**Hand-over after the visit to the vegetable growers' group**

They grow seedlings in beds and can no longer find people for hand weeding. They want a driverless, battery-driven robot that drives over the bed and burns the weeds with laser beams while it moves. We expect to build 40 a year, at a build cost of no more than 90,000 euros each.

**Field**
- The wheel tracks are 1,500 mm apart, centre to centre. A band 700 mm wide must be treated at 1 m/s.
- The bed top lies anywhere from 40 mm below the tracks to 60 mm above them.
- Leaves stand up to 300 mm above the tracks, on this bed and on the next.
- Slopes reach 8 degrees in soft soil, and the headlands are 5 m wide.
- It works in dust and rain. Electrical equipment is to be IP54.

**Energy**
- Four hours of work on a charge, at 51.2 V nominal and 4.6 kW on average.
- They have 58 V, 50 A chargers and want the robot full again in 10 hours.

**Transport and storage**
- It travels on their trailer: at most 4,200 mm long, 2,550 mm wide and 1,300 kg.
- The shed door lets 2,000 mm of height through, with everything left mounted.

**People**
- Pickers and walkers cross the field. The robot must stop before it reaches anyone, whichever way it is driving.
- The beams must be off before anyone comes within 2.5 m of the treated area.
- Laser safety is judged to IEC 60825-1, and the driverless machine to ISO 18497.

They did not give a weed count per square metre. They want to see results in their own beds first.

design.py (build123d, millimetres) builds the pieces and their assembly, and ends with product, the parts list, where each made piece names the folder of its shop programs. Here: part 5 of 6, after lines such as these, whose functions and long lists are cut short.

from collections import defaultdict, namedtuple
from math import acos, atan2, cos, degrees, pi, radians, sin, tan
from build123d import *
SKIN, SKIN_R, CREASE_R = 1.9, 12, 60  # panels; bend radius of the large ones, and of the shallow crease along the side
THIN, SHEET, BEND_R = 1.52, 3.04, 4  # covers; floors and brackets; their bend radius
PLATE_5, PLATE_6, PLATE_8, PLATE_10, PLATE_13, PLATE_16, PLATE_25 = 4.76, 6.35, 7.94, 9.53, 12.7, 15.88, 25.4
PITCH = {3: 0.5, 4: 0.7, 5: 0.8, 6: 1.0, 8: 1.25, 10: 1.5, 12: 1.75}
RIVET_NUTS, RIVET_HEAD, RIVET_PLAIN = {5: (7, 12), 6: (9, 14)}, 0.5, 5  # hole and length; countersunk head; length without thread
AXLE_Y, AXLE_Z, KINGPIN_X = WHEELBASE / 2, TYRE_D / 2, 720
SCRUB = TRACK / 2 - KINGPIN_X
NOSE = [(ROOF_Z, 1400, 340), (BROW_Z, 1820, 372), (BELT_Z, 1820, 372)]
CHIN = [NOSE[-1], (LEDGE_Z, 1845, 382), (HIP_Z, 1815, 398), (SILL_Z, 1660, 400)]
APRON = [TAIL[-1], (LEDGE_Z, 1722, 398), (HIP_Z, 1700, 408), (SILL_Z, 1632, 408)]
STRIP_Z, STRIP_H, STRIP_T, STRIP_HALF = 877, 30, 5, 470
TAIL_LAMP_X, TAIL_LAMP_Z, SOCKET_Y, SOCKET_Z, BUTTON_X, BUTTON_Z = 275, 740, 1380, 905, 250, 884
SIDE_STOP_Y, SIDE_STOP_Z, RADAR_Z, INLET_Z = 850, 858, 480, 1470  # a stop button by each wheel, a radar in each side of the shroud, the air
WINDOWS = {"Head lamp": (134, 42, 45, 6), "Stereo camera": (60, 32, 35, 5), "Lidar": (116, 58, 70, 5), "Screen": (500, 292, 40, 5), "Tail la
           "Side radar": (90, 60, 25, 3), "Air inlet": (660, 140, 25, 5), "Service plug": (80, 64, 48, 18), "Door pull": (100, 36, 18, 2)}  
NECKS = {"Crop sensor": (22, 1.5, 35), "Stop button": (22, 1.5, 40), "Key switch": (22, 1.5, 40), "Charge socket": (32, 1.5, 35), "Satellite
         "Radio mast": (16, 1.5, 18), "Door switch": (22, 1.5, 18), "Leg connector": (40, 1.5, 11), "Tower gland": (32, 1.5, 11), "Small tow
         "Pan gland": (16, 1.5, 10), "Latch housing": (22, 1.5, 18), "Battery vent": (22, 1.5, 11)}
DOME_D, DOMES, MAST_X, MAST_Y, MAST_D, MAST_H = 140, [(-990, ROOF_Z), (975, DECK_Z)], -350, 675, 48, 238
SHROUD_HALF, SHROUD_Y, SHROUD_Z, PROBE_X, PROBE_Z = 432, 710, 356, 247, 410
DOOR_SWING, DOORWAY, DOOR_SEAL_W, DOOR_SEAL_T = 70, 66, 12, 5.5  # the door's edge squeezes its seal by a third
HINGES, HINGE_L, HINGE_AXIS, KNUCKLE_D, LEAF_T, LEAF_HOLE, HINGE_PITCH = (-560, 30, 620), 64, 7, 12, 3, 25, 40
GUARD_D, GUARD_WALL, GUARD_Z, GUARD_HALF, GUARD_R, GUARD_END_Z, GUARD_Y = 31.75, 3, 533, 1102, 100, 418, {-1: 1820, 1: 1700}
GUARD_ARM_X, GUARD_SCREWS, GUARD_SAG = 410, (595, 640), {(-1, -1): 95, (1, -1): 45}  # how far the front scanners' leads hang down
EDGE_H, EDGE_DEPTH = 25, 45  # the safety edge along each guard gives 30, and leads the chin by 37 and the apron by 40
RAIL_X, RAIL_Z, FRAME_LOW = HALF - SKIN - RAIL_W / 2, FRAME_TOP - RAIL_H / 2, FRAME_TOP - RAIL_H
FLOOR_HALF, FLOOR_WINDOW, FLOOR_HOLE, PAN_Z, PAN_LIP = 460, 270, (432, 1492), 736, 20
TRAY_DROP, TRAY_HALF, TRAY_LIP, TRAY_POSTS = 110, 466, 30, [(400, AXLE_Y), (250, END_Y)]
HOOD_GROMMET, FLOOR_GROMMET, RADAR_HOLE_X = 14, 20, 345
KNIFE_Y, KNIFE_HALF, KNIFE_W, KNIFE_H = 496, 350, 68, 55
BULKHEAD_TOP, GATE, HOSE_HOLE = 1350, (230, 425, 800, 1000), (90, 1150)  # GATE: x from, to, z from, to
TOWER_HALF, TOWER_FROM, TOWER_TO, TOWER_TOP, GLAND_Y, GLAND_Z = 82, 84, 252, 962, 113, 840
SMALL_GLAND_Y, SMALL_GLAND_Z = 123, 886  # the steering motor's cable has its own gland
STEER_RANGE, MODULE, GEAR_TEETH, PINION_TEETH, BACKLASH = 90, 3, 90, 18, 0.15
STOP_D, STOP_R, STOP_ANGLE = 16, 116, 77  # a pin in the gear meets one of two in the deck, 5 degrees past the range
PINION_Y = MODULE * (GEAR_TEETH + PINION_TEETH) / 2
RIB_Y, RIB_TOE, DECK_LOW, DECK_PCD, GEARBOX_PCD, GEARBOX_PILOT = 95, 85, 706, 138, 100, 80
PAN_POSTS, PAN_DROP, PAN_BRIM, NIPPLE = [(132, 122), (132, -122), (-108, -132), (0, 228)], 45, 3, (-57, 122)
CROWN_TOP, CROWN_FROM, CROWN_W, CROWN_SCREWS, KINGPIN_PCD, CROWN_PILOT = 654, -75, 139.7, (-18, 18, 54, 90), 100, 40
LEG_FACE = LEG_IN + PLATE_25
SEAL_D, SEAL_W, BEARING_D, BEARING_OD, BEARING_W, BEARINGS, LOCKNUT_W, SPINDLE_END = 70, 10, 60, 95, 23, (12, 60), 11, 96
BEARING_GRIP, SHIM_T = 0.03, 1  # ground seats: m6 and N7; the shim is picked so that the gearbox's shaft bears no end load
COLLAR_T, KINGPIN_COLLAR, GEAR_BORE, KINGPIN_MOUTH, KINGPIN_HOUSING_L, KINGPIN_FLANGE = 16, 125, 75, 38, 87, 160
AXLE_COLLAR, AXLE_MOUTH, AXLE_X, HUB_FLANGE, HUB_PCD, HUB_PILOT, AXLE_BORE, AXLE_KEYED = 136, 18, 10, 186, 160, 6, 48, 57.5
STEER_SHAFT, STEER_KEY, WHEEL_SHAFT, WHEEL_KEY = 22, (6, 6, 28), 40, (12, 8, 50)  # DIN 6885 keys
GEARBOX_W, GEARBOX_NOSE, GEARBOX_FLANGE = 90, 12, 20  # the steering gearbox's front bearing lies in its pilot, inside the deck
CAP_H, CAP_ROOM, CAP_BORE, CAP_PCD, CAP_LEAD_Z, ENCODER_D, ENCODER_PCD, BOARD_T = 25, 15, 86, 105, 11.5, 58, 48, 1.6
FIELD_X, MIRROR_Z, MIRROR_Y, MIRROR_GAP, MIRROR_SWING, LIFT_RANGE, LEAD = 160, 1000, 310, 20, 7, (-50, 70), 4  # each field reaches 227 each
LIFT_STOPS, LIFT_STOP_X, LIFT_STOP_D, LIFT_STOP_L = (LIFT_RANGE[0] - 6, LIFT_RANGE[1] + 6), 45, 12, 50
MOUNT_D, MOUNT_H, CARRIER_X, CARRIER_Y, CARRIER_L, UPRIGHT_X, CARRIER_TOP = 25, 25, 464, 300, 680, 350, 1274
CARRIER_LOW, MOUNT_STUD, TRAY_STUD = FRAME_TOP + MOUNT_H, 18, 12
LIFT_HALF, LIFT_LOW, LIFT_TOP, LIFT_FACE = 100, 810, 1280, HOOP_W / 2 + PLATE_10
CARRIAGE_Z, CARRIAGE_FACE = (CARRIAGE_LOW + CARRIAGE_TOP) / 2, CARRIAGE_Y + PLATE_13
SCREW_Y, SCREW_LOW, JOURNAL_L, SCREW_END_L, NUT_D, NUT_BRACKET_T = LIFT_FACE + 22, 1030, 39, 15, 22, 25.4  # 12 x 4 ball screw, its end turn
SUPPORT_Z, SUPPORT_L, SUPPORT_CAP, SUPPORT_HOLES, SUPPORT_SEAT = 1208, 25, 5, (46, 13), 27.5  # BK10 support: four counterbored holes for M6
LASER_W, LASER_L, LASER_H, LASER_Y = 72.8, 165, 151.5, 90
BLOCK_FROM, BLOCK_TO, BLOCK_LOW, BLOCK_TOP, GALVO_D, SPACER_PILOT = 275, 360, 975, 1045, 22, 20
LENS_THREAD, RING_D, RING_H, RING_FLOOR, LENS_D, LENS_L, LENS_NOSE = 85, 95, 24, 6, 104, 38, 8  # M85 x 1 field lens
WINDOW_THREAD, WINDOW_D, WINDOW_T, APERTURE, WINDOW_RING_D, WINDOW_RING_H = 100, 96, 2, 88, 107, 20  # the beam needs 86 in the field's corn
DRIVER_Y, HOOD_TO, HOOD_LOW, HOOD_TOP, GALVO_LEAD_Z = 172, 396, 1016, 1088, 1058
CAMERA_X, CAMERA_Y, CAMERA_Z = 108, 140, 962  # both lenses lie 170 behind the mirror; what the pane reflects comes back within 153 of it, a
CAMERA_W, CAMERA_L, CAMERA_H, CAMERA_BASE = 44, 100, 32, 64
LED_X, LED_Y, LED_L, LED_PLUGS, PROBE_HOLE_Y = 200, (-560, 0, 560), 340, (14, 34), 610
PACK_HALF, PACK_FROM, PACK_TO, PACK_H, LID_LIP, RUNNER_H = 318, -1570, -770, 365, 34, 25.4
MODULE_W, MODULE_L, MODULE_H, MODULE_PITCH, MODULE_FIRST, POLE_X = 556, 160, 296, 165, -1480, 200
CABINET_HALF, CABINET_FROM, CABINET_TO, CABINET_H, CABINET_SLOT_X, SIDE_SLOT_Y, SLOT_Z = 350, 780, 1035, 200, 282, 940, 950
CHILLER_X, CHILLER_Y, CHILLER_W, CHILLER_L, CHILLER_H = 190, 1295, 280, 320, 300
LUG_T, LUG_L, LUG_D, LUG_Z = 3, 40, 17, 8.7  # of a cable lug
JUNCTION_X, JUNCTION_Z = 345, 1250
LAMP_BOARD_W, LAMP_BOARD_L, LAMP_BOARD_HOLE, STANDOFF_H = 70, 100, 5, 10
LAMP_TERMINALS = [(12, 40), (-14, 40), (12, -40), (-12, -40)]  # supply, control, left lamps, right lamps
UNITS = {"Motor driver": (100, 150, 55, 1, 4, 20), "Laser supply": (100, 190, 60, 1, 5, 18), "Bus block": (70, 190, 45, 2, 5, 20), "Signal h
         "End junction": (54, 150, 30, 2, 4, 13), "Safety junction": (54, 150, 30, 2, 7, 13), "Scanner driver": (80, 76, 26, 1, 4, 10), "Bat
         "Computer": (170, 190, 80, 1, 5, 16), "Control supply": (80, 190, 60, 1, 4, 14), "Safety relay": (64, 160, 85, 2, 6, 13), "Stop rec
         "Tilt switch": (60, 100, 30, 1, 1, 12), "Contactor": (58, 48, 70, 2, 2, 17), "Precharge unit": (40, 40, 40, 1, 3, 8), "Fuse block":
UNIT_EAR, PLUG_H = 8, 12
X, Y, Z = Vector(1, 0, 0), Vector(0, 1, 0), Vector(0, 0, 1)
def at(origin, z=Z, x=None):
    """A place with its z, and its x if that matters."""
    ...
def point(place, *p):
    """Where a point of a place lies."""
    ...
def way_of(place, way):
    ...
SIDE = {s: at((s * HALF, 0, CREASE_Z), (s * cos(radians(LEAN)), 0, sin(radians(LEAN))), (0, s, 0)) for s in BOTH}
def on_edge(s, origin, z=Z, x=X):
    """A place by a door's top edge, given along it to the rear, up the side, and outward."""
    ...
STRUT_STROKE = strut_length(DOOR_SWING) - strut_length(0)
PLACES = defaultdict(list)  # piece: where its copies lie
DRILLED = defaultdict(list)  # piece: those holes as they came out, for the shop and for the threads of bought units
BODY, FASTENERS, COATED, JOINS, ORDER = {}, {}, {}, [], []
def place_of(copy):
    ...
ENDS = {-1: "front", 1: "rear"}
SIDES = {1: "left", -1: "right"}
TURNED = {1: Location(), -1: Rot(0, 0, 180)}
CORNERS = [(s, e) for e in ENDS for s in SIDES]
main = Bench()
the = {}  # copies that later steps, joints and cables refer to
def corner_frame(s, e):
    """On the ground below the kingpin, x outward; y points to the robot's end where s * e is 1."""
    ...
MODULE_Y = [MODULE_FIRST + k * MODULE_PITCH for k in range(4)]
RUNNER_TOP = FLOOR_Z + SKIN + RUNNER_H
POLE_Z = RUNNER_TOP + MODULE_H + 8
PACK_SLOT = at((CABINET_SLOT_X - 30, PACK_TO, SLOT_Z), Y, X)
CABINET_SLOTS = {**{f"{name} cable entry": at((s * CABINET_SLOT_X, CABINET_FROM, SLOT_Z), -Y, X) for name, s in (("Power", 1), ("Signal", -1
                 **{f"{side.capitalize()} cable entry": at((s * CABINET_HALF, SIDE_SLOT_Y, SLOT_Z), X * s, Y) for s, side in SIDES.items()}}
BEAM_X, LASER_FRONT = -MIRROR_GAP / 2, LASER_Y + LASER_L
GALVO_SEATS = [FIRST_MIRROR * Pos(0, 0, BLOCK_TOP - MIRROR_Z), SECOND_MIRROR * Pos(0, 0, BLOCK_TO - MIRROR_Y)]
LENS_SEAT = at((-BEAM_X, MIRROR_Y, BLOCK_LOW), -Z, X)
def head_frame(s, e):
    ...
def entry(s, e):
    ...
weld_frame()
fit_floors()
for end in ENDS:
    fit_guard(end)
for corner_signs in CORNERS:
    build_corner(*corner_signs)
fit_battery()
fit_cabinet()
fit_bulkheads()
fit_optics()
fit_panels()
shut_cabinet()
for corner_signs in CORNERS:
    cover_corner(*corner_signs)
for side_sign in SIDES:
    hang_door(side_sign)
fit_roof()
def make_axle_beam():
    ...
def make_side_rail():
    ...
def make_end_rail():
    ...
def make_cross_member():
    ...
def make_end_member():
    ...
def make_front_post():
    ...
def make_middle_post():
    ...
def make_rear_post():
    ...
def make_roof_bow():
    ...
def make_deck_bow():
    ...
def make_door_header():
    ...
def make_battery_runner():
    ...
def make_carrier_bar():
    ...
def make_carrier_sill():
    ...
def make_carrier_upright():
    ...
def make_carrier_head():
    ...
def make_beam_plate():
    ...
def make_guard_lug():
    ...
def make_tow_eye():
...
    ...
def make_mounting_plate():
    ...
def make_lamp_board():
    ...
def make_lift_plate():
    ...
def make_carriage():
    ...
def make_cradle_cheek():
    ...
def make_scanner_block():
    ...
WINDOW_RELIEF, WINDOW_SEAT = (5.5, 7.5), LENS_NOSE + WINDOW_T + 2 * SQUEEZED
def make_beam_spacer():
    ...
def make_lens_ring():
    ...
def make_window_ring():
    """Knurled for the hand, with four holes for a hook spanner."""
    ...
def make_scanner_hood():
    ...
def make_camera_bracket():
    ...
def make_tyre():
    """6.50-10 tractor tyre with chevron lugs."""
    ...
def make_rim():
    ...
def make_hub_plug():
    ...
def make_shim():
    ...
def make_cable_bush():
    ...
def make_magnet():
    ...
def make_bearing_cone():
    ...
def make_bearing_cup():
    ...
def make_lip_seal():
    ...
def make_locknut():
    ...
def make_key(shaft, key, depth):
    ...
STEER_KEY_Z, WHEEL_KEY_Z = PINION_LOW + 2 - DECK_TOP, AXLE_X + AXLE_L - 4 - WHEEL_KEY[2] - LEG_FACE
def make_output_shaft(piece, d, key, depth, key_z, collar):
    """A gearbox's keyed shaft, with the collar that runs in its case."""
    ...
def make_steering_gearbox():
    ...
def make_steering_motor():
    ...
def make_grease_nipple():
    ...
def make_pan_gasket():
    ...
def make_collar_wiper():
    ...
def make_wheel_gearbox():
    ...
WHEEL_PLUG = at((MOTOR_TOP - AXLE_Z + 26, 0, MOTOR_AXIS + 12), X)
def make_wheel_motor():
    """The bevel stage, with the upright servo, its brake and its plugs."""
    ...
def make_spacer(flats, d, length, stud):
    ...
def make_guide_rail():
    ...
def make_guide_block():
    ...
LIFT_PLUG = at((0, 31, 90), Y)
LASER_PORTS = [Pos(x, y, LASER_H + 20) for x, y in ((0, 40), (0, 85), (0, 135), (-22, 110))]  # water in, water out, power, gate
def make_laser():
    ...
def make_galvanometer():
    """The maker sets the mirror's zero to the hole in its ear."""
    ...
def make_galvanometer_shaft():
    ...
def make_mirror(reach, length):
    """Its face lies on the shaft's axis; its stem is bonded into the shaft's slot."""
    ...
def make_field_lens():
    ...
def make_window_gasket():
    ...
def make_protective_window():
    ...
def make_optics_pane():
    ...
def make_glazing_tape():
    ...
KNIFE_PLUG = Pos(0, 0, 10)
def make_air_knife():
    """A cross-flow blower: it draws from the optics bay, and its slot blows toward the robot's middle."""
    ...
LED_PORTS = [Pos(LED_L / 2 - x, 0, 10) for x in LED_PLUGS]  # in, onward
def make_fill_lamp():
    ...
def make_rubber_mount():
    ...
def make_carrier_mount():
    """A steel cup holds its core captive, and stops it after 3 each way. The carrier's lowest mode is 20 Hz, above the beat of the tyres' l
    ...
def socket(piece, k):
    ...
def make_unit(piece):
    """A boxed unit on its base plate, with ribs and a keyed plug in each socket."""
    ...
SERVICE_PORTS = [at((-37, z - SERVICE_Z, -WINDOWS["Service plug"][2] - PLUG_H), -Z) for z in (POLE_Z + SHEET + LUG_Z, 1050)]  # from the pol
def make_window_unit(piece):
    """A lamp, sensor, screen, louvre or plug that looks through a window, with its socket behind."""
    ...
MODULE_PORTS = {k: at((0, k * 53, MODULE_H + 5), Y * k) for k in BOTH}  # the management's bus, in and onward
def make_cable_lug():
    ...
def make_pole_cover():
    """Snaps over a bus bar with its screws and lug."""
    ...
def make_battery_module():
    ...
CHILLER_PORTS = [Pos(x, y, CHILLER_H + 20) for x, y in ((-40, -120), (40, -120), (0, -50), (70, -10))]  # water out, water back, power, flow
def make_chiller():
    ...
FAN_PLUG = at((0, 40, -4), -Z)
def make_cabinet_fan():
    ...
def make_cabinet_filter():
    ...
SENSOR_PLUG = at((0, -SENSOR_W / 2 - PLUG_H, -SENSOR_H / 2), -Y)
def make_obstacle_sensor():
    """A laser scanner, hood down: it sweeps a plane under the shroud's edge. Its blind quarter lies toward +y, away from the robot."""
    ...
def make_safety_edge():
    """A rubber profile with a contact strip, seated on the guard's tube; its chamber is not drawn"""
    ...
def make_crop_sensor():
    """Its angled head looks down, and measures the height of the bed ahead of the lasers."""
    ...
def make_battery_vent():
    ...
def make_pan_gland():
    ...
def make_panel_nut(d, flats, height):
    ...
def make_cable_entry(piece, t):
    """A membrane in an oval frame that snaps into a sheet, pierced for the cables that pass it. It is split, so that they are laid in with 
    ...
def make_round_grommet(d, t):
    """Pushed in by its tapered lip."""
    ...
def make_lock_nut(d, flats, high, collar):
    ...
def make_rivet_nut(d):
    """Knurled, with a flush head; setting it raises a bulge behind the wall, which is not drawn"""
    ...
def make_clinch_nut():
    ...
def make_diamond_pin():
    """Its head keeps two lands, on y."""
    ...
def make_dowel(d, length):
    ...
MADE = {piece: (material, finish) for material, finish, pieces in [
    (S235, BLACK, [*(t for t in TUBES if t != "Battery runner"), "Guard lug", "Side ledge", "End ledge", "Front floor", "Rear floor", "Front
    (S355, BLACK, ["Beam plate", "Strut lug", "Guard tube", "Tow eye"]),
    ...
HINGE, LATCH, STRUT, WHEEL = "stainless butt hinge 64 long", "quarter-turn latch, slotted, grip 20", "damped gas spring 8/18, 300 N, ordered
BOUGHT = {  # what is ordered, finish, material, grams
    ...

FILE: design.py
    "Lidar": ("solid-state lidar 24 V 10 W, IP67", "black plastic", "aluminium", 650), "Screen": ("outdoor touch screen 21.5 inch 24 V 30 W, IP65", "#4f86c6 plastic", "aluminium", 5200),
    "Tail lamp": ("LED tail lamp 24 V 3 W, IP67", "red plastic", "PC", 200), "Light strip": ("self-adhesive LED strip 24 V 12 W in silicone, 30 x 5", "white plastic", "silicone", 170),
    "Obstacle sensor": ("safety laser scanner 24 V 4 W, 270 degrees, 5 m, two fields of two channels, IP67", "black plastic", "aluminium", 250),
    "Crop sensor": ("ultrasonic range sensor 24 V with angled head, M22, IP67", "light grey plastic", "PBT-GF30", 40),
    "Stop button": ("emergency stop button 22 mm, two break contacts, IP65", "red plastic", "PA6", 60), "Key switch": ("key switch 22 mm, IP65", "chrome", "zinc", 70),
    "Charge socket": ("charging socket 58 V 50 A with pilot contact and cap, M32, IP67", "black plastic", "PA6-GF30", 110),
    "Satellite dome": ("satellite antenna with receiver 24 V, M16 stud, IP67", "white plastic", "ASA", 420), "Radio mast": ("radio mast with modem 24 V and a second aerial, M16 stud, IP67", "white plastic", "ASA", 300),
    "Door switch": ("coded safety switch 24 V, two channels, M22, range 20", "yellow plastic", "PBT-GF30", 35), "Door tag": ("coded tag 16 x 3 for a safety switch, self-adhesive", "yellow plastic", "PBT-GF30", 1),
    "Leg connector": ("hybrid bulkhead connector M40, 60 A with brake and encoder pins and cable clamp, IP67", "#d9d6cf plastic", "PA6", 110),
    "Tower gland": ("cable gland M32 for one cable of 13 to 21, IP68", "black plastic", "PA6", 28), "Small tower gland": ("cable gland M25 for one cable of 9 to 17, IP68", "black plastic", "PA6", 17),
    "Small gland nut": ("gland locknut M25 x 1.5", "nickel", "brass", 10), "Tower nut": ("gland locknut M40 x 1.5", "nickel", "brass", 24),
    "Pan gland": ("split cable gland M16 for a 5 mm lead, IP66", "black plastic", "PA6", 8), "Pan nut": ("gland locknut M16 x 1.5", "nickel", "brass", 7),
    "Gland nut": ("gland locknut M32 x 1.5", "nickel", "brass", 14), "Panel nut M22": ("panel nut M22 x 1.5", "nickel", "brass", 9), "Antenna nut": ("panel nut M16 x 1.5", "nickel", "brass", 9),
    **dict.fromkeys(("Leg cable entry", "Battery cable entry"), ("split membrane cable entry 90 x 28 for 2 mm sheet, IP54", "black rubber", "rubber EPDM", 12)),
    **dict.fromkeys(CABINET_SLOTS, ("split membrane cable entry 90 x 28 for 1.5 mm sheet, IP54", "black rubber", "rubber EPDM", 11)),
    "Small grommet": ("grommet 14 for 2 mm sheet", "black rubber", "rubber EPDM", 1), "Floor grommet": ("grommet 20 for 3 mm sheet", "black rubber", "rubber EPDM", 2),
    "Left door seal": ("foam door seal 12 x 5.5, self-adhesive", "black foam", "foam", 60), "Right door seal": ("foam door seal 12 x 5.5, self-adhesive", "black foam", "foam", 60),
    "Hinge wall leaf": (HINGE, "black paint", "stainless steel 304", 85), "Hinge door leaf": (HINGE, "black paint", "stainless steel 304", 65),
    "Latch housing": (LATCH, "black paint", "zinc", 60), "Latch spindle": (LATCH, "black paint", "zinc", 16), "Latch cam": ("round-nosed cam 30 for a quarter-turn latch", "zinc steel", "steel", 22),
    "Gas strut tube": (STRUT, "black paint", "steel", 150), "Gas strut rod": (STRUT, "chrome", "steel", 100), "Strut pin": ("shoulder screw 10 x 10, M8", "stainless steel", "stainless steel 304", 22)}
STANDARD = {"Magnet": "MAGNET 6x3", "Clinch nut": "CLINCH M5", **{f"Dowel {size}": f"ISO2338 {size}" for size in ("3x10", "10x20", "12x50", "16x30")}, **{f"Lock nut M{d}": f"ISO10511 M{d}" for d in (4, 5, 8)},
            **{piece: f"{standard} M{d}x{length}" for piece, (standard, d, length) in FASTENERS.items()}}
THREADS = {  # on the piece's own axis: male, diameter, pitch, from, to
    **dict.fromkeys(("Rubber mount", "Carrier mount"), [(True, 6, 1, 0, -MOUNT_STUD), (False, 6, 1, MOUNT_H, MOUNT_H - 10)]), "Grease nipple": [(True, 6, 1, 0, -5.5)],
    "Locknut": [(False, BEARING_D, 2, 0, LOCKNUT_W)], "Screw locknut": [(False, 10, 1, 0, 8)],
    "Pan spacer": [(True, 5, 0.8, 0, -8), (False, 5, 0.8, PAN_DROP, PAN_DROP - 11)], "Board spacer": [(True, 3, 0.5, 0, -6), (False, 3, 0.5, STANDOFF_H, STANDOFF_H - 7)],
    "Field lens": [(True, LENS_THREAD, 1, 0, -10), (True, WINDOW_THREAD, 1, LENS_L, LENS_L + 6.5)], "Ball screw": [(True, 10, 1, SUPPORT_L - 2, JOURNAL_L)], "Strut pin": [(True, 8, 1.25, 0, -16)],
    "Tray spacer": [(True, 6, 1, 0, -TRAY_STUD), (False, 6, 1, TRAY_DROP, TRAY_DROP - 13)], "Lens ring": [(False, LENS_THREAD, 1, RING_H, RING_H - 12)], "Window ring": [(False, WINDOW_THREAD, 1, 0, WINDOW_RELIEF[0])],
    "Small gland nut": [(False, 25, 1.5, 0, 5)], "Gland nut": [(False, 32, 1.5, 0, 6)], "Tower nut": [(False, 40, 1.5, 0, 6)], "Panel nut M22": [(False, 22, 1.5, 0, 5)], "Antenna nut": [(False, 16, 1.5, 0, 6)], "Pan nut": [(False, 16, 1.5, 0, 5)],
    **{f"Rivet nut M{d}": [(False, d, PITCH[d], -RIVET_PLAIN, -length)] for d, (_, length) in RIVET_NUTS.items()},
    **{piece: [(True, d, pitch, 0, -length)] for piece, (d, pitch, length) in NECKS.items()}}


def folder_of(piece):
    return piece.lower().replace(" ", "_")


def entry_of(piece):
    """A piece's line in the list of pieces."""
    if piece in STANDARD:
        return {"bought": STANDARD[piece]}
    threads = [{"male": male, "d": d, "pitch": pitch, "from": (0, 0, a), "to": (0, 0, b)} for male, d, pitch, a, b in THREADS.get(piece, [])]
    if piece in MADE:
        entry = dict(zip(("folder", "material", "finish"), (folder_of(piece), *MADE[piece])))
    else:
        entry = dict(zip(("bought", "finish", "material", "grams"), BOUGHT[piece]))
        threads += [{"male": False, "d": b.d, "pitch": PITCH[b.d], "from": tuple(b.mouth), "to": tuple(b.mouth + b.way * (b.thread or b.depth))} for b in DRILLED[piece] if b.kind == "tap"]
    return {**entry, "threads": threads} if threads else entry


# ================================================================ axes
JOINTS, STOPS, LOOPS, COUPLES, DRIVES, TOOLS = [], [], [], [], [], []


def joint(name, kind, on, moves, place, axis, **more):
    JOINTS.append({"name": name, "type": kind, "on": on, "moves": moves, "at": tuple(place), "axis": tuple(axis), **more})
    return name


def drive(name, by, rated, peak, speed, brake=True):
    DRIVES.append({"joint": name, "by": list(by), "rated": rated, "peak": peak, "speed": speed, "brake": brake})


def list_corner(s, e):
    corner, frame = the["corner", s, e], corner_frame(s, e)
    name = corner["name"]
    steering = joint(name + " steering", "hinge", "frame", name + " leg", point(frame, 0, 0, DECK_LOW), Z, range=[-STEER_RANGE, STEER_RANGE])
    pinion = joint(name + " pinion", "hinge", "frame", name + " pinion", place_of(corner["pinion"]).position, Z)
    COUPLES.append({"follows": pinion, "drive": steering, "ratio": -GEAR_TEETH / PINION_TEETH, "between": [corner["pinion"], corner["gear"]]})
    drive(steering, (corner["gearbox"], corner["shaft"]), 230, 600, 60)  # 1.27 N m x 40 x 5, less losses
    wheel = joint(name + " wheel", "hinge", name + " leg", name + " wheel", point(frame, SCRUB, 0, AXLE_Z), X)
    drive(wheel, (corner["reducer"], corner["output"]), 230, 450, 198)  # 3.2 N m x 80, less losses; 3.6 km/h


def list_head(s, e):
    head, frame = the["head", s, e], head_frame(s, e)
    name = head["name"]
    lift = joint(name + " lift", "slide", "frame", name, point(frame, 0, SCREW_Y, CARRIAGE_Z), Z, range=list(LIFT_STOPS))  # it works within LIFT_RANGE
    STOPS.extend({"joint": lift, "at": end, "between": [head["carriage"], pin]} for end, pin in zip(LIFT_STOPS, head["pins"]))
    screw = joint(name + " screw", "hinge", "frame", name + " screw", point(frame, 0, SCREW_Y, SUPPORT_Z), Z)
    COUPLES.append({"follows": screw, "drive": lift, "ratio": -360 / LEAD, "between": [head["spindle"], head["nut"]], "unit": True})
    drive(lift, (head["motor"], head["rotor"]), 450, 1300, 50)  # 0.32 N m on a lead of 4, less losses
    for seat, galvo, which in zip(GALVO_SEATS, head["galvos"], (" first mirror", " second mirror")):
        drive(joint(name + which, "hinge", name, name + which, (frame * seat).position, way_of(frame * seat, Z), range=[-MIRROR_SWING, MIRROR_SWING]), galvo, 0.02, 0.1, 2000, False)
    TOOLS.append({"on": head["lens"], "at": tuple(point(frame * LENS_SEAT, 0, 0, RING_H + LENS_L + LENS_NOSE)), "payload_kg": 0})


def list_door(s):
    door, name, along = the["door", s], SIDES[s] + " door", way_of(on_edge(s, (0, 0, 0)), X) * -s
    for cam in door["cams"]:
        joint(cam["name"], "hinge", name, cam["name"], cam["place"].position, way_of(cam["place"], Z), range=[0, 90], holds_by=[cam["cam"], cam["keeper"]])  # its stops are inside the latch
    joint(name, "hinge", "frame", name, on_edge(s, (0, HINGE_AXIS, HINGE_AXIS)).position, along, range=[0, DOOR_SWING],
          after={cam["name"]: 90 for cam in door["cams"]}, holds_by=[door["tube"], door["piston"]])
    joint(SIDES[s] + " strut", "hinge", "frame", SIDES[s] + " strut", door["foot"].position, along)  # it has no range of its own and swings only as the door leads it
    joint(SIDES[s] + " strut rod", "slide", SIDES[s] + " strut", SIDES[s] + " strut rod", door["foot"].position, door["slide"], range=[0, STRUT_STROKE])
    LOOPS.append({"between": [SIDES[s] + " strut rod", name], "at": tuple(door["top"].position), "axis": tuple(along)})
    STOPS.append({"joint": name, "at": DOOR_SWING, "between": [door["piston"], door["tube"]]})  # the gas spring's end of stroke


for corner_signs in CORNERS:
    list_corner(*corner_signs)
for corner_signs in CORNERS:
    list_head(*corner_signs)
for side_sign in SIDES:
    list_door(side_sign)


def every(axis, *values):
    """One axis of each corner or head, in the order of CORNERS."""
    return {f"{the['corner', s, e]['name']} {axis}": values[k % len(values)] for k, (s, e) in enumerate(CORNERS)}


def aim(first, second):
    return {**every("head first mirror", first, -first), **every("head second mirror", second, second, -second, -second)}


SHOW = [{"move": {**every("head lift", LIFT_RANGE[0]), **aim(-MIRROR_SWING, MIRROR_SWING)}, "seconds": 0.6},
        {"move": {"roll": 350, **every("head lift", 0), **aim(MIRROR_SWING, 0)}, "seconds": 0.8, "steady": True},
        {"move": {"roll": 700, **every("head lift", LIFT_RANGE[1], LIFT_RANGE[1] / 2), **aim(-MIRROR_SWING, -MIRROR_SWING)}, "seconds": 0.8, "steady": True},
        {"move": {**aim(0, 0), **every("steering", 55, -55, -55, 55)}, "seconds": 1.0},
        {"move": {**every("head lift", 0), **every("steering", 0)}, "seconds": 1.0},
        {"move": {"left latch 1": 90, "left latch 2": 90}, "seconds": 0.2},  # no drive runs while a door is open
        {"move": {"left door": DOOR_SWING}, "seconds": 1.0},
        {"move": {"left door": 0}, "seconds": 0.9},
        {"move": {"left latch 1": 0, "left latch 2": 0}, "seconds": 0.2}]


def copies(piece, part):
    return [place * part for place in PLACES[piece]]


# Rails, from the battery (four fused modules in parallel, 51.2 V, 20.5 kWh) through the service plug (main fuse 250 A), the disconnect and the fuse block, on 70 mm2:
#   drives 48 V, fuse 150 A, 35 A in work: two contactors in series, rear bus block, front bus block, and back from there to the disconnect, on single cores of 35 mm2;
#     each block feeds four motor drivers and, through its hub, two lifts
#   lasers 48 V 40 A: two contactors in series, rear and front laser supply (36 V, 12 A to each laser), on 2 x 6 mm2
#   controls 24 V 30 A: control supply; feeds computer, safety relay and lamp board, and the hubs by the computer's hybrid cable
#   cooling 48 V 2 x 9 A: one fused outlet for each chiller
#   charging 58 V 50 A: charge contactor and socket, on single cores of 16 mm2
# Each wheel motor (25 A, peak 49, on 4 x 6 mm2) and steering motor (10 A, peak 26, on 4 x 2.5 mm2) has its own driver; one hybrid cable carries phases, brake
#   and encoder. The kingpin encoder joins the steering motor's plug.
# Each hub reaches four motor drivers and the laser supply (CAN), two lift motors, two scanner drivers, two depth cameras, two crop sensors, the air knife,
#   the antennas, and the junction box of the lamps, screen, sensors and inlet fans at its end; the front hub also the battery (CAN).
#   Each scanner driver feeds its two galvanometers and gates its own laser.
# The stop circuit passes neither hub nor computer: each input has two channels to a passive safety junction, and each junction its own cable to the safety relay.
#   Wheels, steering, lifts and lasers are cut, and the spring brakes close, by five stop buttons, the radio stop, the key, the two door switches, the guards' two
#     safety edges, and the inner fields of the four scanners and two side radars. A stop stays latched until the key or the radio stop's handset resets it.
#   Scanners and radars watch all round, always, whichever way the wheels point, so the relay needs no steering angle. The scanners look across each other and
#     under the body, and each covers its neighbour's blind quarter; the radars fill the tyres' shadows between the wheels.
#     The fields pass over a crop of up to 300, and leave out what each wheel sweeps as it steers; nobody gets there without crossing them.
#   The inner fields take in the tyre tracks and reach 800 beyond the guards and flanks. From 1 m/s the robot stops in 180 (0.18 s) + 185 (two brakes, 3.1 kN), or 690 in all down 10 degrees.
#     The relay cuts the wheel drives' torque only as the brakes bite, so that no slope adds speed in between. It first has each wheel driver drop its brake, by the lead that also calls for creep;
#     cutting the rail then drops any brake that is still held open.
#   The outer fields reach 3 m round the shroud. They cut the lasers, and the relay calls for creep, 0.15 m/s, by a lead to each wheel driver; the driver watches its
#     motor's safety encoder and trips the relay if it runs faster. From creep an edge stops the robot in 6 + 9 (0.06 s) + 4 of its 30, or 26 down 10 degrees.
#   In a shed or on a trailer the handset's hold-to-run button mutes the inner fields, at creep only and with the lasers cut.
#   The lasers alone are cut by two flow switches and the tilt switch; the robot can then still drive home.
#   To start a rail, the relay checks both mirror contacts, closes the first contactor and the precharge unit (5 A), and after a second the other contactor.
#   The charging socket is dead until a plug bridges its pilot contact; the relay then holds both rails open and closes the charge contactor.
#   Key and pilot wake the battery by cores of their own. The relay reports to the computer; light strip and tail lamps flash while the lasers are live.
# The chillers run their own fans, the computer those of the cabinet and the inlet. The inlet blows in 1100 m3 an hour of filtered air; chillers (700) and air knives (200)
#   draw less, so the rest leaves by the body's seams. A battery module's breaker is reset from the screen.
# Cables that aren't single cores carry both poles. They are tied to tubes and trays every 300; the ties are not drawn
CABLES = []
POWER, SIGNAL, WATER, PLUS = "#e8731a rubber", "black rubber", "#3f7fd0 plastic", "red rubber"
BEND = 4.2  # radius of a bend, in diameters
LOOM_Y, TRUNK_Z = 590, PAN_Z + 10  # the loom before each bulkhead; trunks on the pan
WHEEL_CABLE, STEERING_CABLE, MAIN_CABLE = 18, 14, 15
# The loop from tower to wheel motor: outward, toward the robot's end, up, and its heading. It hangs free, 700 long, and full lock needs 630.
WHEEL_LOOP = [((200, -135, 820), (0.15, -1, 0)), ((300, -150, 700), (0.1, 1, -0.35))]


def plug(copy, k=0):
    """Where a cable leaves a unit, along z."""
    piece = copy.rpartition("-")[0]
    if isinstance(k, Location):
        return place_of(copy) * k
    if piece in UNITS:
        return place_of(copy) * socket(piece, k)
    return place_of(copy) * at((0, 0, -NECKS[piece][2] if piece in NECKS else -WINDOWS[piece][2] - PLUG_H), -Z)


def wire(d, start, *way, finish=SIGNAL, on=Location(), body="frame"):
    """A cable from plug to plug, round the corners given in the frame on. A name among them is the body that carries what follows."""
    *way, end = way
    corners = [(body, start.position)]
    for item in way:
        body = item if isinstance(item, str) else body
        corners += [] if isinstance(item, str) else [(body, point(on, item))]
    corners.append((body, end.position))

    def leave(place, toward):
        own = point(place.inverse(), toward)
        return toward if abs(own.X) + abs(own.Y) < 1 else point(place, 0, 0, max(own.Z, BEND * d))

    corners[1:-1] = [(corners[0][0], leave(start, corners[1][1])), *corners[1:-1], (body, leave(end, corners[-2][1]))]
    corners = [c for before, c in zip([None, *corners], corners) if not before or (c[1] - before[1]).length > 1]
    legs = [b[1] - a[1] for a, b in zip(corners, corners[1:])]
    ways = [leg.normalized() for leg in legs]
    wants = [0, *(BEND * d * tan(radians(a.get_angle(b)) / 2) for a, b in zip(ways, ways[1:])), 0]
    shares = [min(1, leg.length / max(a + b, 1)) for leg, a, b in zip(legs, wants, wants[1:])]
    through = [(*corners[0], ways[0])]
    for k, (carrier, corner) in enumerate(corners[1:-1], 1):
        cut = wants[k] * min(shares[k - 1], shares[k])
        through += [(carrier, corner - ways[k - 1] * cut, ways[k - 1]), (carrier, corner + ways[k] * cut, ways[k])] * (cut > 0.5)
    through.append((*corners[-1], ways[-1]))
    through = [p for p, after in zip(through, [*through[1:], None]) if not after or (after[1] - p[1]).length > 1]
    CABLES.append({"d": d, "finish": finish, "through": [[carrier, [round(v, 2) for v in p], [round(v, 4) for v in way]] for carrier, p, way in through]})


def hub_plug(e, column, row):
    return plug(the["hub", e], 3 * row + column * e + 1)


def hop(d, start, end, rise, finish=SIGNAL):
    """A cable between two plugs that face the same way."""
    wire(d, start, point(start, 0, 0, rise), end, finish=finish)


def junction_plug(box, e, row, s):
    return plug(the[box, e], 2 * row + (s * e < 0))


def to_safety(d, e, row, s, foot_z, start, *way):
    """A lead that ends by rising beside the right doorway to a safety junction."""
    end, y = junction_plug("safety", e, row, s), e * (796 + 11 * row)
    wire(d, start, *way, (end.position.X - 65, y, foot_z), (end.position.X, y, end.position.Z), end)


def wire_corner(s, e):
    corner, hand, out = the["corner", s, e], s * e, way_of(SIDE[s], Z)
    frame = corner_frame(s, e) * TURNED[hand]
    tower = lambda u, v, z: Vector(s * (KINGPIN_X + u), e * (AXLE_Y + v), z)
    connector = plug(the["Leg connector", s, e])
    for d, driver, lane, loom, slot_y, run, piece, inside in (
            (WHEEL_CABLE, "wheel driver", 408, 567, -9, 62, "Tower gland", [point(connector, 0, 0, 16), connector]),
            (STEERING_CABLE, "steering driver", 385, 545, 9, 46, "Small tower gland", [at(tower(-15, SMALL_GLAND_Y, SMALL_GLAND_Z), X * -s)])):
        wall = point(entry(s, e), slot_y, 0, 0)
        within, beyond, gland = wall - out * (abs(wall.X) - lane), wall + out * (run + 2), point(place_of(the[piece, s, e]), 0, 0, 22)
        wire(d, plug(the[driver, s, e], 0), (within.X, e * loom, 1080), (within.X, e * loom, within.Z), within, wall - out * 4, wall + out * 2, beyond, (beyond.X, gland.Y, gland.Z), gland, *inside)
    lead_z = CROWN_TOP + KINGPIN_MOUTH + KINGPIN_HOUSING_L + CAP_LEAD_Z
    wire(3, frame * at((0, ENCODER_D / 2 - 5, lead_z), Y), tower(0, TOWER_FROM + 9, lead_z), tower(0, TOWER_FROM + 9, SMALL_GLAND_Z), at(tower(0, PINION_Y - 47, SMALL_GLAND_Z), Y * -e))
    loop = [*((tower(*p), Vector(s * u, e * v, w).normalized()) for p, (u, v, w) in WHEEL_LOOP), (plug(corner["wheel_motor"], WHEEL_PLUG).position, -Z)]
    CABLES.append({"d": WHEEL_CABLE, "finish": SIGNAL, "through": [["frame", tuple(point(place_of(the["Leg connector", s, e]), 0, 0, 28)), tuple(X * s)],
                                                                   *([corner["name"] + " leg", tuple(p), tuple(way)] for p, way in loop)]})


def wire_head(s, e):
    head, frame, name = the["head", s, e], head_frame(s, e), the["head", s, e]["name"]
    wire(9, plug(the["laser supply", e], 3 + (s < 0)), (-s * e * 100, LOOM_Y - 150, 1040), (0, LOOM_Y - 160, 1260), name, (0, LASER_Y + 200, 1260), plug(head["laser"], LASER_PORTS[2]), finish=POWER, on=frame)
    wire(6, hub_plug(e, s, 4), (CAMERA_X, LOOM_Y - 150, 1120), name, (CAMERA_X, CAMERA_Y + 70, 1160), plug(head["camera"], Pos(0, 0, CAMERA_H + PLUG_H)), on=frame)
    wire(6, hub_plug(e, s, 3), (-140, LOOM_Y - 140 + 10 * s, 930 - 15 * s), name, (-140, DRIVER_Y + 70, 960), plug(head["driver"], 0), on=frame)
    wire(7, hub_plug(e, s, 5), (0, LOOM_Y - 75, 1270), (0, LOOM_Y - 200, LIFT_TOP + PLATE_13 + 90), plug(head["motor"], LIFT_PLUG), on=frame)
    for k, lead in ((2, at((BEAM_X - 14, MIRROR_Y, GALVO_LEAD_Z), -X)), (1, at((-BEAM_X - 14, BLOCK_TO + 12, MIRROR_Z), -X))):
        wire(4, plug(head["driver"], k), frame * lead, body=name)
    wire(4, plug(head["driver"], 3), (-104, DRIVER_Y + 14, 1132), plug(head["laser"], LASER_PORTS[3]), on=frame, body=name)


def wire_bulkhead(e):
    for k, (driver, s) in enumerate((driver, s) for driver in ("wheel driver", "steering driver") for s in SIDES):
        hop(11 if k < 2 else 9, plug(the["bus", e], 6 + k // 2 * 2 + (s * e > 0)), plug(the[driver, s, e], 2), (125, 160, 178, 225)[k], POWER)
        hop(5, hub_plug(e, *((0, 5), (-1, 6), (1, 6), (0, 6))[k]), plug(the[driver, s, e], 1), (125, 48, 56, 54)[k])
    hop(7, plug(the["bus", e], 0 if e > 0 else 1), hub_plug(e, 0, 0), 95, POWER)
    hop(5, plug(the["laser supply", e], 0), hub_plug(e, 1, 0), 55)
    wire(5, plug(the["air knife", e], KNIFE_PLUG), (0, e * KNIFE_Y, 830), hub_plug(e, 1, 2))
    for s in SIDES:
        wire(5, plug(the["probe", s, e]), (s * PROBE_X, e * PROBE_HOLE_Y, PROBE_Z), (s * PROBE_X, e * PROBE_HOLE_Y, 815), hub_plug(e, s > 0, 1))
    over = BULKHEAD_TOP + 35
    wire(8, hub_plug(e, -1, 2), (-215, e * (LOOM_Y - 15), over), (JUNCTION_X - 60, e * (LOOM_Y + 40), over), (JUNCTION_X - 12, e * 795, over), junction_plug("junction", e, 3, -1))


def wire_end(e):
    """Lamps and screen of the nose or tail. Once their leads are unplugged at the doorway, the shell comes off with them."""
    def home(d, row, s, start, *way):
        end = junction_plug("junction", e, row, s)
        wire(d, start, *way, point(end, 0, 0, 330), end)

    if e < 0:
        for k, (unit, row, s) in enumerate(zip(the["visor"], (2, 3, 2), (-1, 1, 1))):
            home(6, row, s, plug(unit), (260, -1430 - 14 * k, 1340))
        home(6, 0, 1, plug(the["lidar"]), (60, -1680, 830), (395, -1640, 900), (380, -1250, 1170))
        home(5, 0, -1, at((-300, -NOSE[2][1], STRIP_Z), Y), (-300, -1720, STRIP_Z), (380, -1620, 930), (360, -1250, 1190))
    else:
        home(8, 2, -1, plug(the["screen"]), (-200, 1380, 1160), (-200, 1230, 1290), (200, 1200, 1290))  # slack, to lay the hatch aside
        inlet, end = plug(the["inlet"]), junction_plug("junction", e, 3, 1)
        wire(6, inlet, point(inlet, 0, 0, 55), (0, 800, 1345), (end.position.X - 50, 830, 1345), end)
        for s, lamp in zip(SIDES, the["tail lamps"]):
            home(5, 0, s, plug(lamp), (s * TAIL_LAMP_X, 1615 + 10 * s, 820), (372 + 8 * s, 1615 + 10 * s, 870), (364 + 8 * s, 1250, 1170))


def wire_stops(e):
    """What the safety junction of one end takes."""
    behind, hole_x = GUARD_Y[e] - GUARD_D / 2 - 4, FLOOR_HOLE[0]
    for s in SIDES:
        y, z = e * (FLOOR_HOLE[1] + 3.5 * s), 890 + 8 * s
        sag = [(s * x, e * behind, GUARD_Z - share * GUARD_SAG[s, e]) for x, share in ((760, 0), (600, 1), (500, 0.6)) if (s, e) in GUARD_SAG]
        under = [(hole_x, y, RAIL_Z), (-hole_x, y, RAIL_Z)] if s > 0 else []
        start = plug(the["obstacle", s, e], SENSOR_PLUG)
        to_safety(6, e, 4, s, z, start, point(start, 0, 0, 30), (s * (GUARD_HALF - 50), e * (behind - 20), GUARD_Z - 45), (s * (GUARD_HALF - GUARD_R - 20), e * behind, GUARD_Z), *sag,
                  (s * hole_x, e * behind, GUARD_Z), (s * hole_x, y, GUARD_Z), *under, (-hole_x, y, z))
        button = plug(the["stop", s, e])
        cross = [point(button, 0, 0, 86), (368, e * 748, 845), (-368, e * 748, 845), (-368, e * 800, 850)] if s > 0 else [point(button, 0, 0, 48), (-406, e * SIDE_STOP_Y, 900)]
        to_safety(5, e, 3, s, 870 if s > 0 else 990, button, *cross)
        start, end, over = junction_plug("safety", e, 6, s), plug(the["wheel driver", s, e], 3), BULKHEAD_TOP + 15
        wire(5, start, (start.position.X, e * 782, over), (start.position.X, e * (650 + 10 * s), over), (end.position.X, e * (LOOM_Y + 20), over), end)
    x, ahead, y = GUARD_R - GUARD_HALF, GUARD_Y[e] + GUARD_D / 2 + EDGE_DEPTH / 2, e * FLOOR_HOLE[1]
    to_safety(4, e, 5, -1, 915, at((x, e * ahead, GUARD_Z), -X), (x - 16, e * ahead, GUARD_Z), (x - 16, e * ahead, GUARD_Z - 34), (x + 20, e * (behind - 8), GUARD_Z - 24),
              (x + 90, e * (behind - 6), GUARD_Z + 2), (-hole_x - 5.5, e * (behind - 6), GUARD_Z + 2), (-hole_x - 5.5, y, GUARD_Z + 2), (-hole_x - 5.5, y, 915))
    hop(5, plug(the["Stop receiver" if e > 0 else "Tilt switch"], 0), junction_plug("safety", e, 5, 1), 24)
    for s in SIDES:
        gate = (-375 + 10 * s, -735)
        if e < 0:
            cross = lambda y, z: [(340, y, z), (-300, y, z)] * (s > 0)
            to_safety(5, e, 1, s, 865, plug(the["door switch", s]), (s * 430, -480, 850), *cross(-675, 785), (gate[0], -665, 860), (*gate, 865))
            hole, lane, high = (s * RADAR_HOLE_X, -PROBE_HOLE_Y), s * (SHROUD_HALF - 8), FRAME_LOW - 30
            to_safety(5, e, 2, s, 845, plug(the["radar", s]), (s * 368, 0, RADAR_Z + 50), (lane, -100, high), (lane, -540, high), (*hole, high), (*hole, 770), *cross(-660, 770),
                      (gate[0], -665, 840), (*gate, 845))
        else:
            to_safety(5, e, 1, s, 838, plug(the["Stop button" if s > 0 else "Key switch"]), (-406 + 8 * s, 1590 + 8 * s, 850))
            end = junction_plug("safety", e, 2, s)
            wire(5, plug(the["chiller", s], CHILLER_PORTS[3]), (s * CHILLER_X + 70, CHILLER_Y - 10, 1215), point(end, 0, 0, 330), end)

def wire_battery():
    disconnect, modules, service = the["disconnect"], the["modules"], the["service plug"]
    lug = lambda s: at((s * POLE_X, MODULE_Y[-1] + LUG_L, POLE_Z + SHEET + LUG_Z), Y)
    inlet, outlet = (plug(service, port) for port in SERVICE_PORTS)
    wire(MAIN_CABLE, lug(1), (POLE_X, inlet.position.Y, inlet.position.Z), inlet, finish=PLUS)
    wire(MAIN_CABLE, outlet, (plug(disconnect, 0).position.X, outlet.position.Y, outlet.position.Z), plug(disconnect, 0), finish=PLUS)
    wire(MAIN_CABLE, lug(-1), point(lug(-1), 0, 0, 64), plug(disconnect, 7))
    pack_x = [PACK_SLOT.position.X + x for x in (33, 16, 1, -9, -16)]
    for k, finish in enumerate((PLUS, SIGNAL)):
        lane, end = 411 - 16 * k, plug(the["fuses"], 1 - k)
        wire(MAIN_CABLE, plug(disconnect, 1 + k), (pack_x[k], -892, SLOT_Z), (pack_x[k], -660, SLOT_Z), (lane, -430, TRUNK_Z), (lane, 430, TRUNK_Z),
             (end.position.X, 660, SLOT_Z), (end.position.X, end.position.Y, SLOT_Z), end, finish=finish)
    wire(12, plug(disconnect, 3), (60, -885, SLOT_Z - 60), (pack_x[2], -885, SLOT_Z - 60), (pack_x[2], -820, SLOT_Z), (pack_x[2], -725, SLOT_Z), (pack_x[2], -650, SLOT_Z + 45),
         (pack_x[2], -585, SLOT_Z + 45), plug(the["bus", -1], 4))
    leave = lambda k, z: [(-30 * (k - 3), -860, z), (pack_x[k], -860, z), (pack_x[k], -800, SLOT_Z), (pack_x[k], -742, SLOT_Z)]
    wire(5, plug(disconnect, 4), *leave(3, SLOT_Z - 90), (pack_x[3], -660, 810), (-120, -590, 810), hub_plug(-1, -1, 0))
    to_safety(4, -1, 0, 1, 905, plug(disconnect, 5), *leave(4, SLOT_Z - 105), (150, -742, 905), (-360, -742, 905))
    for a, b in zip(modules, modules[1:]):
        hop(4, plug(a, MODULE_PORTS[1]), plug(b, MODULE_PORTS[-1]), 20)
    wire(4, plug(modules[-1], MODULE_PORTS[1]), (0, -870, RUNNER_TOP + MODULE_H + 5), plug(disconnect, 6))


def wire_supply():
    fuses, relay, supply, computer, board, charger = (the[k] for k in ("fuses", "relay", "supply", "computer", "lamp board", "charge contactor"))
    coil, inlet, tap, outlet = range(4)  # a contactor's sockets; the mirror contact shares the coil's plug
    for k, (d, rail, unit, port, finish) in enumerate(((12, "drive", "bus", 5, PLUS), (11, "laser", "laser supply", 2, POWER))):
        (first, second), precharge = the[rail, "contactors"], the[rail, "precharge"]
        hop(d, plug(fuses, (6, 2)[k]), plug(first, inlet), (72, 100)[k], finish)
        hop(d, plug(first, outlet), plug(second, inlet), 50, finish)
        x, start = CABINET_SLOT_X - 21 - 14 * k, plug(second, outlet)
        wire(d, start, point(start, 0, 0, 95), (x, 875, SLOT_Z + 45), (x, 815, SLOT_Z), (x, 570 + 120 * k, SLOT_Z), *[(x, 600, SLOT_Z + 35), (x, 505, SLOT_Z + 35)] * k, plug(the[unit, 1], port), finish=finish)
        for contactor, side, row in ((first, 0, 1 - k), (second, 2, 4 + k)):
            hop(4, plug(precharge, side), plug(contactor, tap), 50, POWER)
            hop(4, plug(relay, 2 * row + 1), plug(contactor, coil), 56 - 24 * k)
        hop(4, plug(relay, 2 * (2 + k) + 1), plug(precharge, 1), 56 - 10 * k)
    for d, unit, rear, front, lane, high, y, finish in ((12, "bus", 3, 2, 403, 12, 545, PLUS), (12, "bus", 2, 3, 381, 0, 520, SIGNAL), (11, "laser supply", 1, 1, 388, 14, 495, POWER)):
        z = TRUNK_Z + high
        wire(d, plug(the[unit, 1], rear), (lane - 70, y, 850), (lane, 400 - 3 * high, z), (lane, 3 * high - 400, z), (lane - 70, -y, 850), plug(the[unit, -1], front), finish=finish)
    hop(7, plug(fuses, 4), plug(supply, 1), 102, POWER)
    hop(8, plug(supply, 3), plug(computer, 3), 90)
    hop(4, plug(supply, 2), plug(relay, 6), 50)
    hop(5, plug(relay, 4), plug(computer, 2), 30)
    wire(4, plug(computer, 4), plug(the["Cabinet fan"], FAN_PLUG))
    terminal = lambda x, y: place_of(board) * Pos(x, y, BOARD_T + 10.2)
    hop(6, plug(supply, 0), terminal(*LAMP_TERMINALS[0]), 116)
    hop(4, plug(computer, 1), terminal(*LAMP_TERMINALS[1]), 30)
    wire(10, plug(computer, 0), (30 - CABINET_SLOT_X, 836, SLOT_Z), (30 - CABINET_SLOT_X, 595, SLOT_Z), hub_plug(1, 0, 2))
    wire(10, hub_plug(1, -1, 1), (-330, 540, 830), (-411, 400, TRUNK_Z), (-411, -400, TRUNK_Z), (-330, -540, 830), hub_plug(-1, -1, 1))
    x = 12 - CABINET_SLOT_X
    to_safety(9, -1, 0, -1, 890, plug(relay, 0), (x + 60, 855, SLOT_Z + 25), (x, 845, SLOT_Z), (x, 640, SLOT_Z), (-345, 520, 815), (-397, 380, TRUNK_Z), (-397, -380, TRUNK_Z), (-350, -520, 810), (-350, -640, 890), (-350, -730, 890))
    y = SIDE_SLOT_Y - 28
    to_safety(9, 1, 0, -1, SLOT_Z, plug(relay, 2), (-250, y, SLOT_Z + 20), (-310, y, SLOT_Z), (-410, y, SLOT_Z))
    for s in SIDES:
        x, lamps = -CABINET_SLOT_X - 15 + 8 * s, [the["led", s, y] for y in LED_Y[::-1]]
        wire(5, terminal(*LAMP_TERMINALS[2 + (s < 0)]), (x, 840, SLOT_Z), (x, 690, SLOT_Z), (x, 680 + 5 * s, 785), plug(lamps[0], LED_PORTS[0]))
        for a, b in zip(lamps, lamps[1:]):
            hop(5, plug(a, LED_PORTS[1]), plug(b, LED_PORTS[0]), 24)
        start = plug(fuses, 8 + (s > 0))
        y = start.position.Y
        over = [point(start, 0, 0, 125), (-260, y, SLOT_Z + 55), (-315, y, SLOT_Z)] if s < 0 else []
        wire(7, start, *over, (s * 385, y, SLOT_Z), (s * 385, 1095, SLOT_Z), (s * 370, 1130, 1145), plug(the["chiller", s], CHILLER_PORTS[2]), finish=POWER)
    hop(9, plug(fuses, 3), plug(charger, inlet), 122, PLUS)
    hop(4, plug(relay, 8), plug(charger, coil), 66)
    for d, start, y, high, lane, pin, finish in ((9, plug(fuses, 7), plug(fuses, 7).position.Y, 0, 398, (0, 7), SIGNAL), (9, plug(charger, outlet), SIDE_SLOT_Y - 17, 55, 410, (0, -7), PLUS),
                                                 (4, plug(relay, 10), SIDE_SLOT_Y - 29, 58, 420, (9, 0), SIGNAL)):
        over = [(270, y, SLOT_Z + high), (325, y, SLOT_Z)] if high else [(CABINET_HALF - 7, y, SLOT_Z)]
        wire(d, start, *over, (lane, y, SLOT_Z), (lane, 1150, SLOT_Z), (400, SOCKET_Y - 110, SOCKET_Z - 10 - pin[1]), plug(the["socket"]) * Pos(*pin), finish=finish)
    wire(5, plug(the["dome", "Roof"]), (0, DOMES[0][0], 1420), (-60, -LOOM_Y - 8, 1420), hub_plug(-1, 0, 4))
    wire(5, plug(the["dome", "Rear deck"]), (0, DOMES[1][0], 1310), (-20, 850, 1310), (-20, 730, 1380), (-60, LOOM_Y + 8, 1420), hub_plug(1, 0, 4))
    wire(5, plug(the["mast"]) * Pos(0, 3), (MAST_X, MAST_Y - 3, 1420), (-205, LOOM_Y - 12, 1400), hub_plug(1, 0, 3))
    wire(4, plug(the["mast"]) * Pos(0, -3), (MAST_X, MAST_Y + 3, 1420), (22, 778, 1350), plug(the["Stop receiver"], 1))


def plumb(s):
    """One chiller cools the front and the rear laser of its side, one after the other."""
    chiller, front, rear = the["chiller", s], the["head", s, -1], the["head", s, 1]
    port = lambda head, k: plug(head["laser"], LASER_PORTS[k])
    x, z, top = s * 15, HOSE_HOLE[1], HOSE_HOLE[1] + 35
    wire(10, plug(chiller, CHILLER_PORTS[s < 0]), (x, 1000, z + 12), (x, -100, z + 12), front["name"], (s * 70, -LASER_Y - 85, top), port(front, 1), finish=WATER)
    wire(10, port(front, 0), (s * 260, -LASER_Y - 40, top + 25), "frame", (s * 300, -50, top + 25), (s * 300, 50, top + 25), rear["name"], (s * 260, LASER_Y + 40, top + 25), port(rear, 0), finish=WATER, body=front["name"])
    wire(10, port(rear, 1), (s * 70, LASER_Y + 85, top), "frame", (2 * x, 300, z - 12), (x, 600, z - 12), (x, 900, z - 12), plug(chiller, CHILLER_PORTS[s > 0]), finish=WATER, body=rear["name"])


wire_battery()
wire_supply()
for end in ENDS:
    wire_bulkhead(end)
    wire_end(end)
    wire_stops(end)
for corner_signs in CORNERS:
    wire_corner(*corner_signs)
    wire_head(*corner_signs)
for side_sign in SIDES:
    plumb(side_sign)


if __name__ == "__main__":
    assembly = Compound(children=[
        *copies("Axle beam", make_axle_beam()),  # Axle beam
        *copies("Side rail", make_side_rail()),  # Side rail
        *copies("End rail", make_end_rail()),  # End rail
        *copies("Beam plate", make_beam_plate()),  # Beam plate
        *copies("Cross member", make_cross_member()),  # Cross member
        *copies("End member", make_end_member()),  # End member
        *copies("Side ledge", make_side_ledge()),  # Side ledge
        *copies("End ledge", make_end_ledge()),  # End ledge
        *copies("Guard lug", make_guard_lug()),  # Guard lug
        *copies("Tow eye", make_tow_eye()),  # Tow eye
        *copies("Front post", make_front_post()),  # Front post
        *copies("Roof bow", make_roof_bow()),  # Roof bow
        *copies("Middle post", make_middle_post()),  # Middle post
        *copies("Rear post", make_rear_post()),  # Rear post
        *copies("Deck bow", make_deck_bow()),  # Deck bow
        *copies("Door header", make_door_header()),  # Door header
        *copies("Strut lug", make_strut_lug()),  # Strut lug
        *copies("Front floor", make_front_floor()),  # Front floor
        *copies("Rivet nut M6", make_rivet_nut(6)),  # Rivet nut M6
        *copies("Floor grommet", make_round_grommet(FLOOR_GROMMET, SHEET)),  # Floor grommet
        *copies("Rear floor", make_rear_floor()),  # Rear floor
        *copies("Optics pan", make_optics_pan()),  # Optics pan
        *copies("Pan rib", make_pan_rib()),  # Pan rib
        *copies("Bay gasket", make_bay_gasket()),  # Bay gasket
        *copies("Fill lamp", make_fill_lamp()),  # Fill lamp
        *copies("Small grommet", make_round_grommet(HOOD_GROMMET, SKIN)),  # Small grommet
        *copies("Pan gland", make_pan_gland()),  # Pan gland
        *copies("Pan nut", make_panel_nut(16, 20, 5)),  # Pan nut
        *copies("Pane frame", make_pane_frame()),  # Pane frame
        *copies("Glazing tape", make_glazing_tape()),  # Glazing tape
        *copies("Optics pane", make_optics_pane()),  # Optics pane
        *copies("Air knife", make_air_knife()),  # Air knife
        *copies("Shroud side", make_shroud_side()),  # Shroud side
        *copies("Shroud end", make_shroud_end()),  # Shroud end
        *copies("Side radar", make_window_unit("Side radar")),  # Side radar
        *copies("Crop sensor", make_crop_sensor()),  # Crop sensor
        *copies("Panel nut M22", make_panel_nut(22, 27, 5)),  # Panel nut M22
        *copies("Air baffle", make_air_baffle()),  # Air baffle
        *copies("Baffle seal", make_baffle_seal()),  # Baffle seal
        *copies("Rail seal", make_rail_seal()),  # Rail seal
        *copies("Front sill seal", make_sill_seal(CHIN[-1])),  # Front sill seal
        *copies("Rear sill seal", make_sill_seal(APRON[-1])),  # Rear sill seal
        *copies("Tray spacer", make_spacer(10, 6, TRAY_DROP, TRAY_STUD)),  # Tray spacer
        *copies("Front undertray", make_front_undertray()),  # Front undertray
        *copies("Lock nut M5", make_lock_nut(5, 8, 4.7, 1.5)),  # Lock nut M5
        *copies("Rear undertray", make_rear_undertray()),  # Rear undertray
        *copies("Guard tube", make_guard_tube()),  # Guard tube
        *copies("Front guard arm", make_front_guard_arm()),  # Front guard arm
        *copies("Sensor plate", make_sensor_plate()),  # Sensor plate
        *copies("Obstacle sensor", make_obstacle_sensor()),  # Obstacle sensor
        *copies("Safety edge", make_safety_edge()),  # Safety edge
        *copies("Rear guard arm", make_rear_guard_arm()),  # Rear guard arm
        *copies("Steering deck", make_steering_deck()),  # Steering deck
        *copies("Steering flange", make_steering_flange()),  # Steering flange
        *copies("Steering rib", make_steering_rib()),  # Steering rib
        *copies("Dowel 16x30", make_dowel(STOP_D, 30)),  # Dowel 16x30
        *copies("Grease nipple", make_grease_nipple()),  # Grease nipple
        *copies("Steering gearbox", make_steering_gearbox()),  # Steering gearbox
        *copies("Steering shaft", make_output_shaft("Steering shaft", STEER_SHAFT, STEER_KEY, 3.5, STEER_KEY_Z, -GEARBOX_NOSE - 2)),  # Steering shaft
        *copies("Steering motor", make_steering_motor()),  # Steering motor
        *copies("Steering key", make_key(STEER_SHAFT, STEER_KEY, 3.5)),  # Steering key
        *copies("Steering pinion", make_steering_pinion()),  # Steering pinion
        *copies("Kingpin", make_kingpin()),  # Kingpin
        *copies("Diamond pin", make_diamond_pin()),  # Diamond pin
        *copies("Steering gear", make_steering_gear()),  # Steering gear
        *copies("Magnet", make_magnet()),  # Magnet
        *copies("Kingpin housing", make_kingpin_housing()),  # Kingpin housing
        *copies("Bearing cone", make_bearing_cone()),  # Bearing cone
        *copies("Bearing cup", make_bearing_cup()),  # Bearing cup
        *copies("Lip seal", make_lip_seal()),  # Lip seal
        *copies("Locknut", make_locknut()),  # Locknut
        *copies("Encoder cap", make_encoder_cap()),  # Encoder cap
        *copies("Cable bush", make_cable_bush()),  # Cable bush
        *copies("Encoder board", make_encoder_board()),  # Encoder board
        *copies("Pan spacer", make_spacer(8, 5, PAN_DROP, 8)),  # Pan spacer
        *copies("Gear pan", make_gear_pan()),  # Gear pan
        *copies("Pan gasket", make_pan_gasket()),  # Pan gasket
        *copies("Collar wiper", make_collar_wiper()),  # Collar wiper
        *copies("Leg plate", make_leg_plate()),  # Leg plate
        *copies("Leg cheek", make_leg_cheek()),  # Leg cheek
        *copies("Leg crown", make_leg_crown()),  # Leg crown
        *copies("Axle", make_axle()),  # Axle
        *copies("Hub housing", make_hub_housing()),  # Hub housing
        *copies("Wheel gearbox", make_wheel_gearbox()),  # Wheel gearbox
        *copies("Wheel shaft", make_output_shaft("Wheel shaft", WHEEL_SHAFT, WHEEL_KEY, 5, WHEEL_KEY_Z, AXLE_X + AXLE_L + SHIM_T - LEG_FACE)),  # Wheel shaft
        *copies("Wheel motor", make_wheel_motor()),  # Wheel motor
        *copies("Shim", make_shim()),  # Shim
        *copies("Wheel key", make_key(WHEEL_SHAFT, WHEEL_KEY, 5)),  # Wheel key
        *copies("Shaft washer", make_shaft_washer()),  # Shaft washer
        *copies("Hub plug", make_hub_plug()),  # Hub plug
        *copies("Rim", make_rim()),  # Rim
        *copies("Tyre", make_tyre()),  # Tyre
        *copies("Dowel 10x20", make_dowel(10, 20)),  # Dowel 10x20
        *copies("Battery tray", make_battery_tray()),  # Battery tray
        *copies("Battery runner", make_battery_runner()),  # Battery runner
        *copies("Battery front wall", make_battery_front_wall()),  # Battery front wall
        *copies("Battery rear wall", make_battery_rear_wall()),  # Battery rear wall
        *copies("Battery foot", make_battery_foot()),  # Battery foot
        *copies("Lifting lug", make_lifting_lug()),  # Lifting lug
        *copies("Clinch nut", make_clinch_nut()),  # Clinch nut
        *copies("Service plug", make_window_unit("Service plug")),  # Service plug
        *copies("Battery disconnect", make_unit("Battery disconnect")),  # Battery disconnect
        *copies("Lock nut M4", make_lock_nut(4, 7, 3.2, 1.8)),  # Lock nut M4
        *copies("Battery cable entry", make_cable_entry("Battery cable entry", SKIN)),  # Battery cable entry
        *copies("Battery vent", make_battery_vent()),  # Battery vent
        *copies("Battery module", make_battery_module()),  # Battery module
        *copies("Bus bar", make_bus_bar()),  # Bus bar
        *copies("Cable lug", make_cable_lug()),  # Cable lug
        *copies("Pole cover", make_pole_cover()),  # Pole cover
        *copies("Battery lid", make_battery_lid()),  # Battery lid
        *copies("Battery gasket", make_gasket(PACK_HALF, PACK_END)),  # Battery gasket
        *copies("Rubber mount", make_rubber_mount()),  # Rubber mount
        *copies("Cabinet", make_cabinet()),  # Cabinet
        *copies("Power cable entry", make_cable_entry("Power cable entry", THIN)),  # Power cable entry
        *copies("Signal cable entry", make_cable_entry("Signal cable entry", THIN)),  # Signal cable entry
        *copies("Left cable entry", make_cable_entry("Left cable entry", THIN)),  # Left cable entry
        *copies("Right cable entry", make_cable_entry("Right cable entry", THIN)),  # Right cable entry
        *copies("Cabinet fan", make_cabinet_fan()),  # Cabinet fan
        *copies("Cabinet filter", make_cabinet_filter()),  # Cabinet filter
        *copies("Mounting plate", make_mounting_plate()),  # Mounting plate
        *copies("Computer", make_unit("Computer")),  # Computer
        *copies("Safety relay", make_unit("Safety relay")),  # Safety relay
        *copies("Control supply", make_unit("Control supply")),  # Control supply
        *copies("Fuse block", make_unit("Fuse block")),  # Fuse block
        *copies("Contactor", make_unit("Contactor")),  # Contactor
        *copies("Precharge unit", make_unit("Precharge unit")),  # Precharge unit
        *copies("Board spacer", make_spacer(5.5, 3, STANDOFF_H, 6)),  # Board spacer
        *copies("Lamp board", make_lamp_board()),  # Lamp board
        *copies("Chiller", make_chiller()),  # Chiller
        *copies("Bulkhead", make_bulkhead()),  # Bulkhead
        *copies("Motor driver", make_unit("Motor driver")),  # Motor driver
        *copies("Bus block", make_unit("Bus block")),  # Bus block
        *copies("Laser supply", make_unit("Laser supply")),  # Laser supply
        *copies("Signal hub", make_unit("Signal hub")),  # Signal hub
        *copies("End junction", make_unit("End junction")),  # End junction
        *copies("Safety junction", make_unit("Safety junction")),  # Safety junction
        *copies("Tilt switch", make_unit("Tilt switch")),  # Tilt switch
        *copies("Stop receiver", make_unit("Stop receiver")),  # Stop receiver
        *copies("Carrier mount", make_carrier_mount()),  # Carrier mount
        *copies("Carrier bar", make_carrier_bar()),  # Carrier bar
        *copies("Carrier sill", make_carrier_sill()),  # Carrier sill
        *copies("Carrier upright", make_carrier_upright()),  # Carrier upright
        *copies("Carrier head", make_carrier_head()),  # Carrier head
        *copies("Lift plate", make_lift_plate()),  # Lift plate
        *copies("Guide rail", make_guide_rail()),  # Guide rail
        *copies("Guide block", make_guide_block()),  # Guide block
        *copies("Dowel 12x50", make_dowel(LIFT_STOP_D, LIFT_STOP_L)),  # Dowel 12x50
        *copies("Carriage", make_carriage()),  # Carriage
        *copies("Cradle cheek", make_cradle_cheek()),  # Cradle cheek
        *copies("Laser", make_laser()),  # Laser
        *copies("Beam spacer", make_beam_spacer()),  # Beam spacer
        *copies("Scanner block", make_scanner_block()),  # Scanner block
        *copies("Dowel 3x10", make_dowel(3, 10)),  # Dowel 3x10
        *copies("Galvanometer", make_galvanometer()),  # Galvanometer
        *copies("Galvanometer shaft", make_galvanometer_shaft()),  # Galvanometer shaft
        *copies("First mirror", make_mirror(BLOCK_TOP - MIRROR_Z, 14)),  # First mirror
        *copies("Second mirror", make_mirror(BLOCK_TO - MIRROR_Y, 20)),  # Second mirror
        *copies("Lens ring", make_lens_ring()),  # Lens ring
        *copies("Field lens", make_field_lens()),  # Field lens
        *copies("Window gasket", make_window_gasket()),  # Window gasket
        *copies("Protective window", make_protective_window()),  # Protective window
        *copies("Window ring", make_window_ring()),  # Window ring
        *copies("Scanner hood", make_scanner_hood()),  # Scanner hood
        *copies("Scanner driver", make_unit("Scanner driver")),  # Scanner driver
        *copies("Camera bracket", make_camera_bracket()),  # Camera bracket
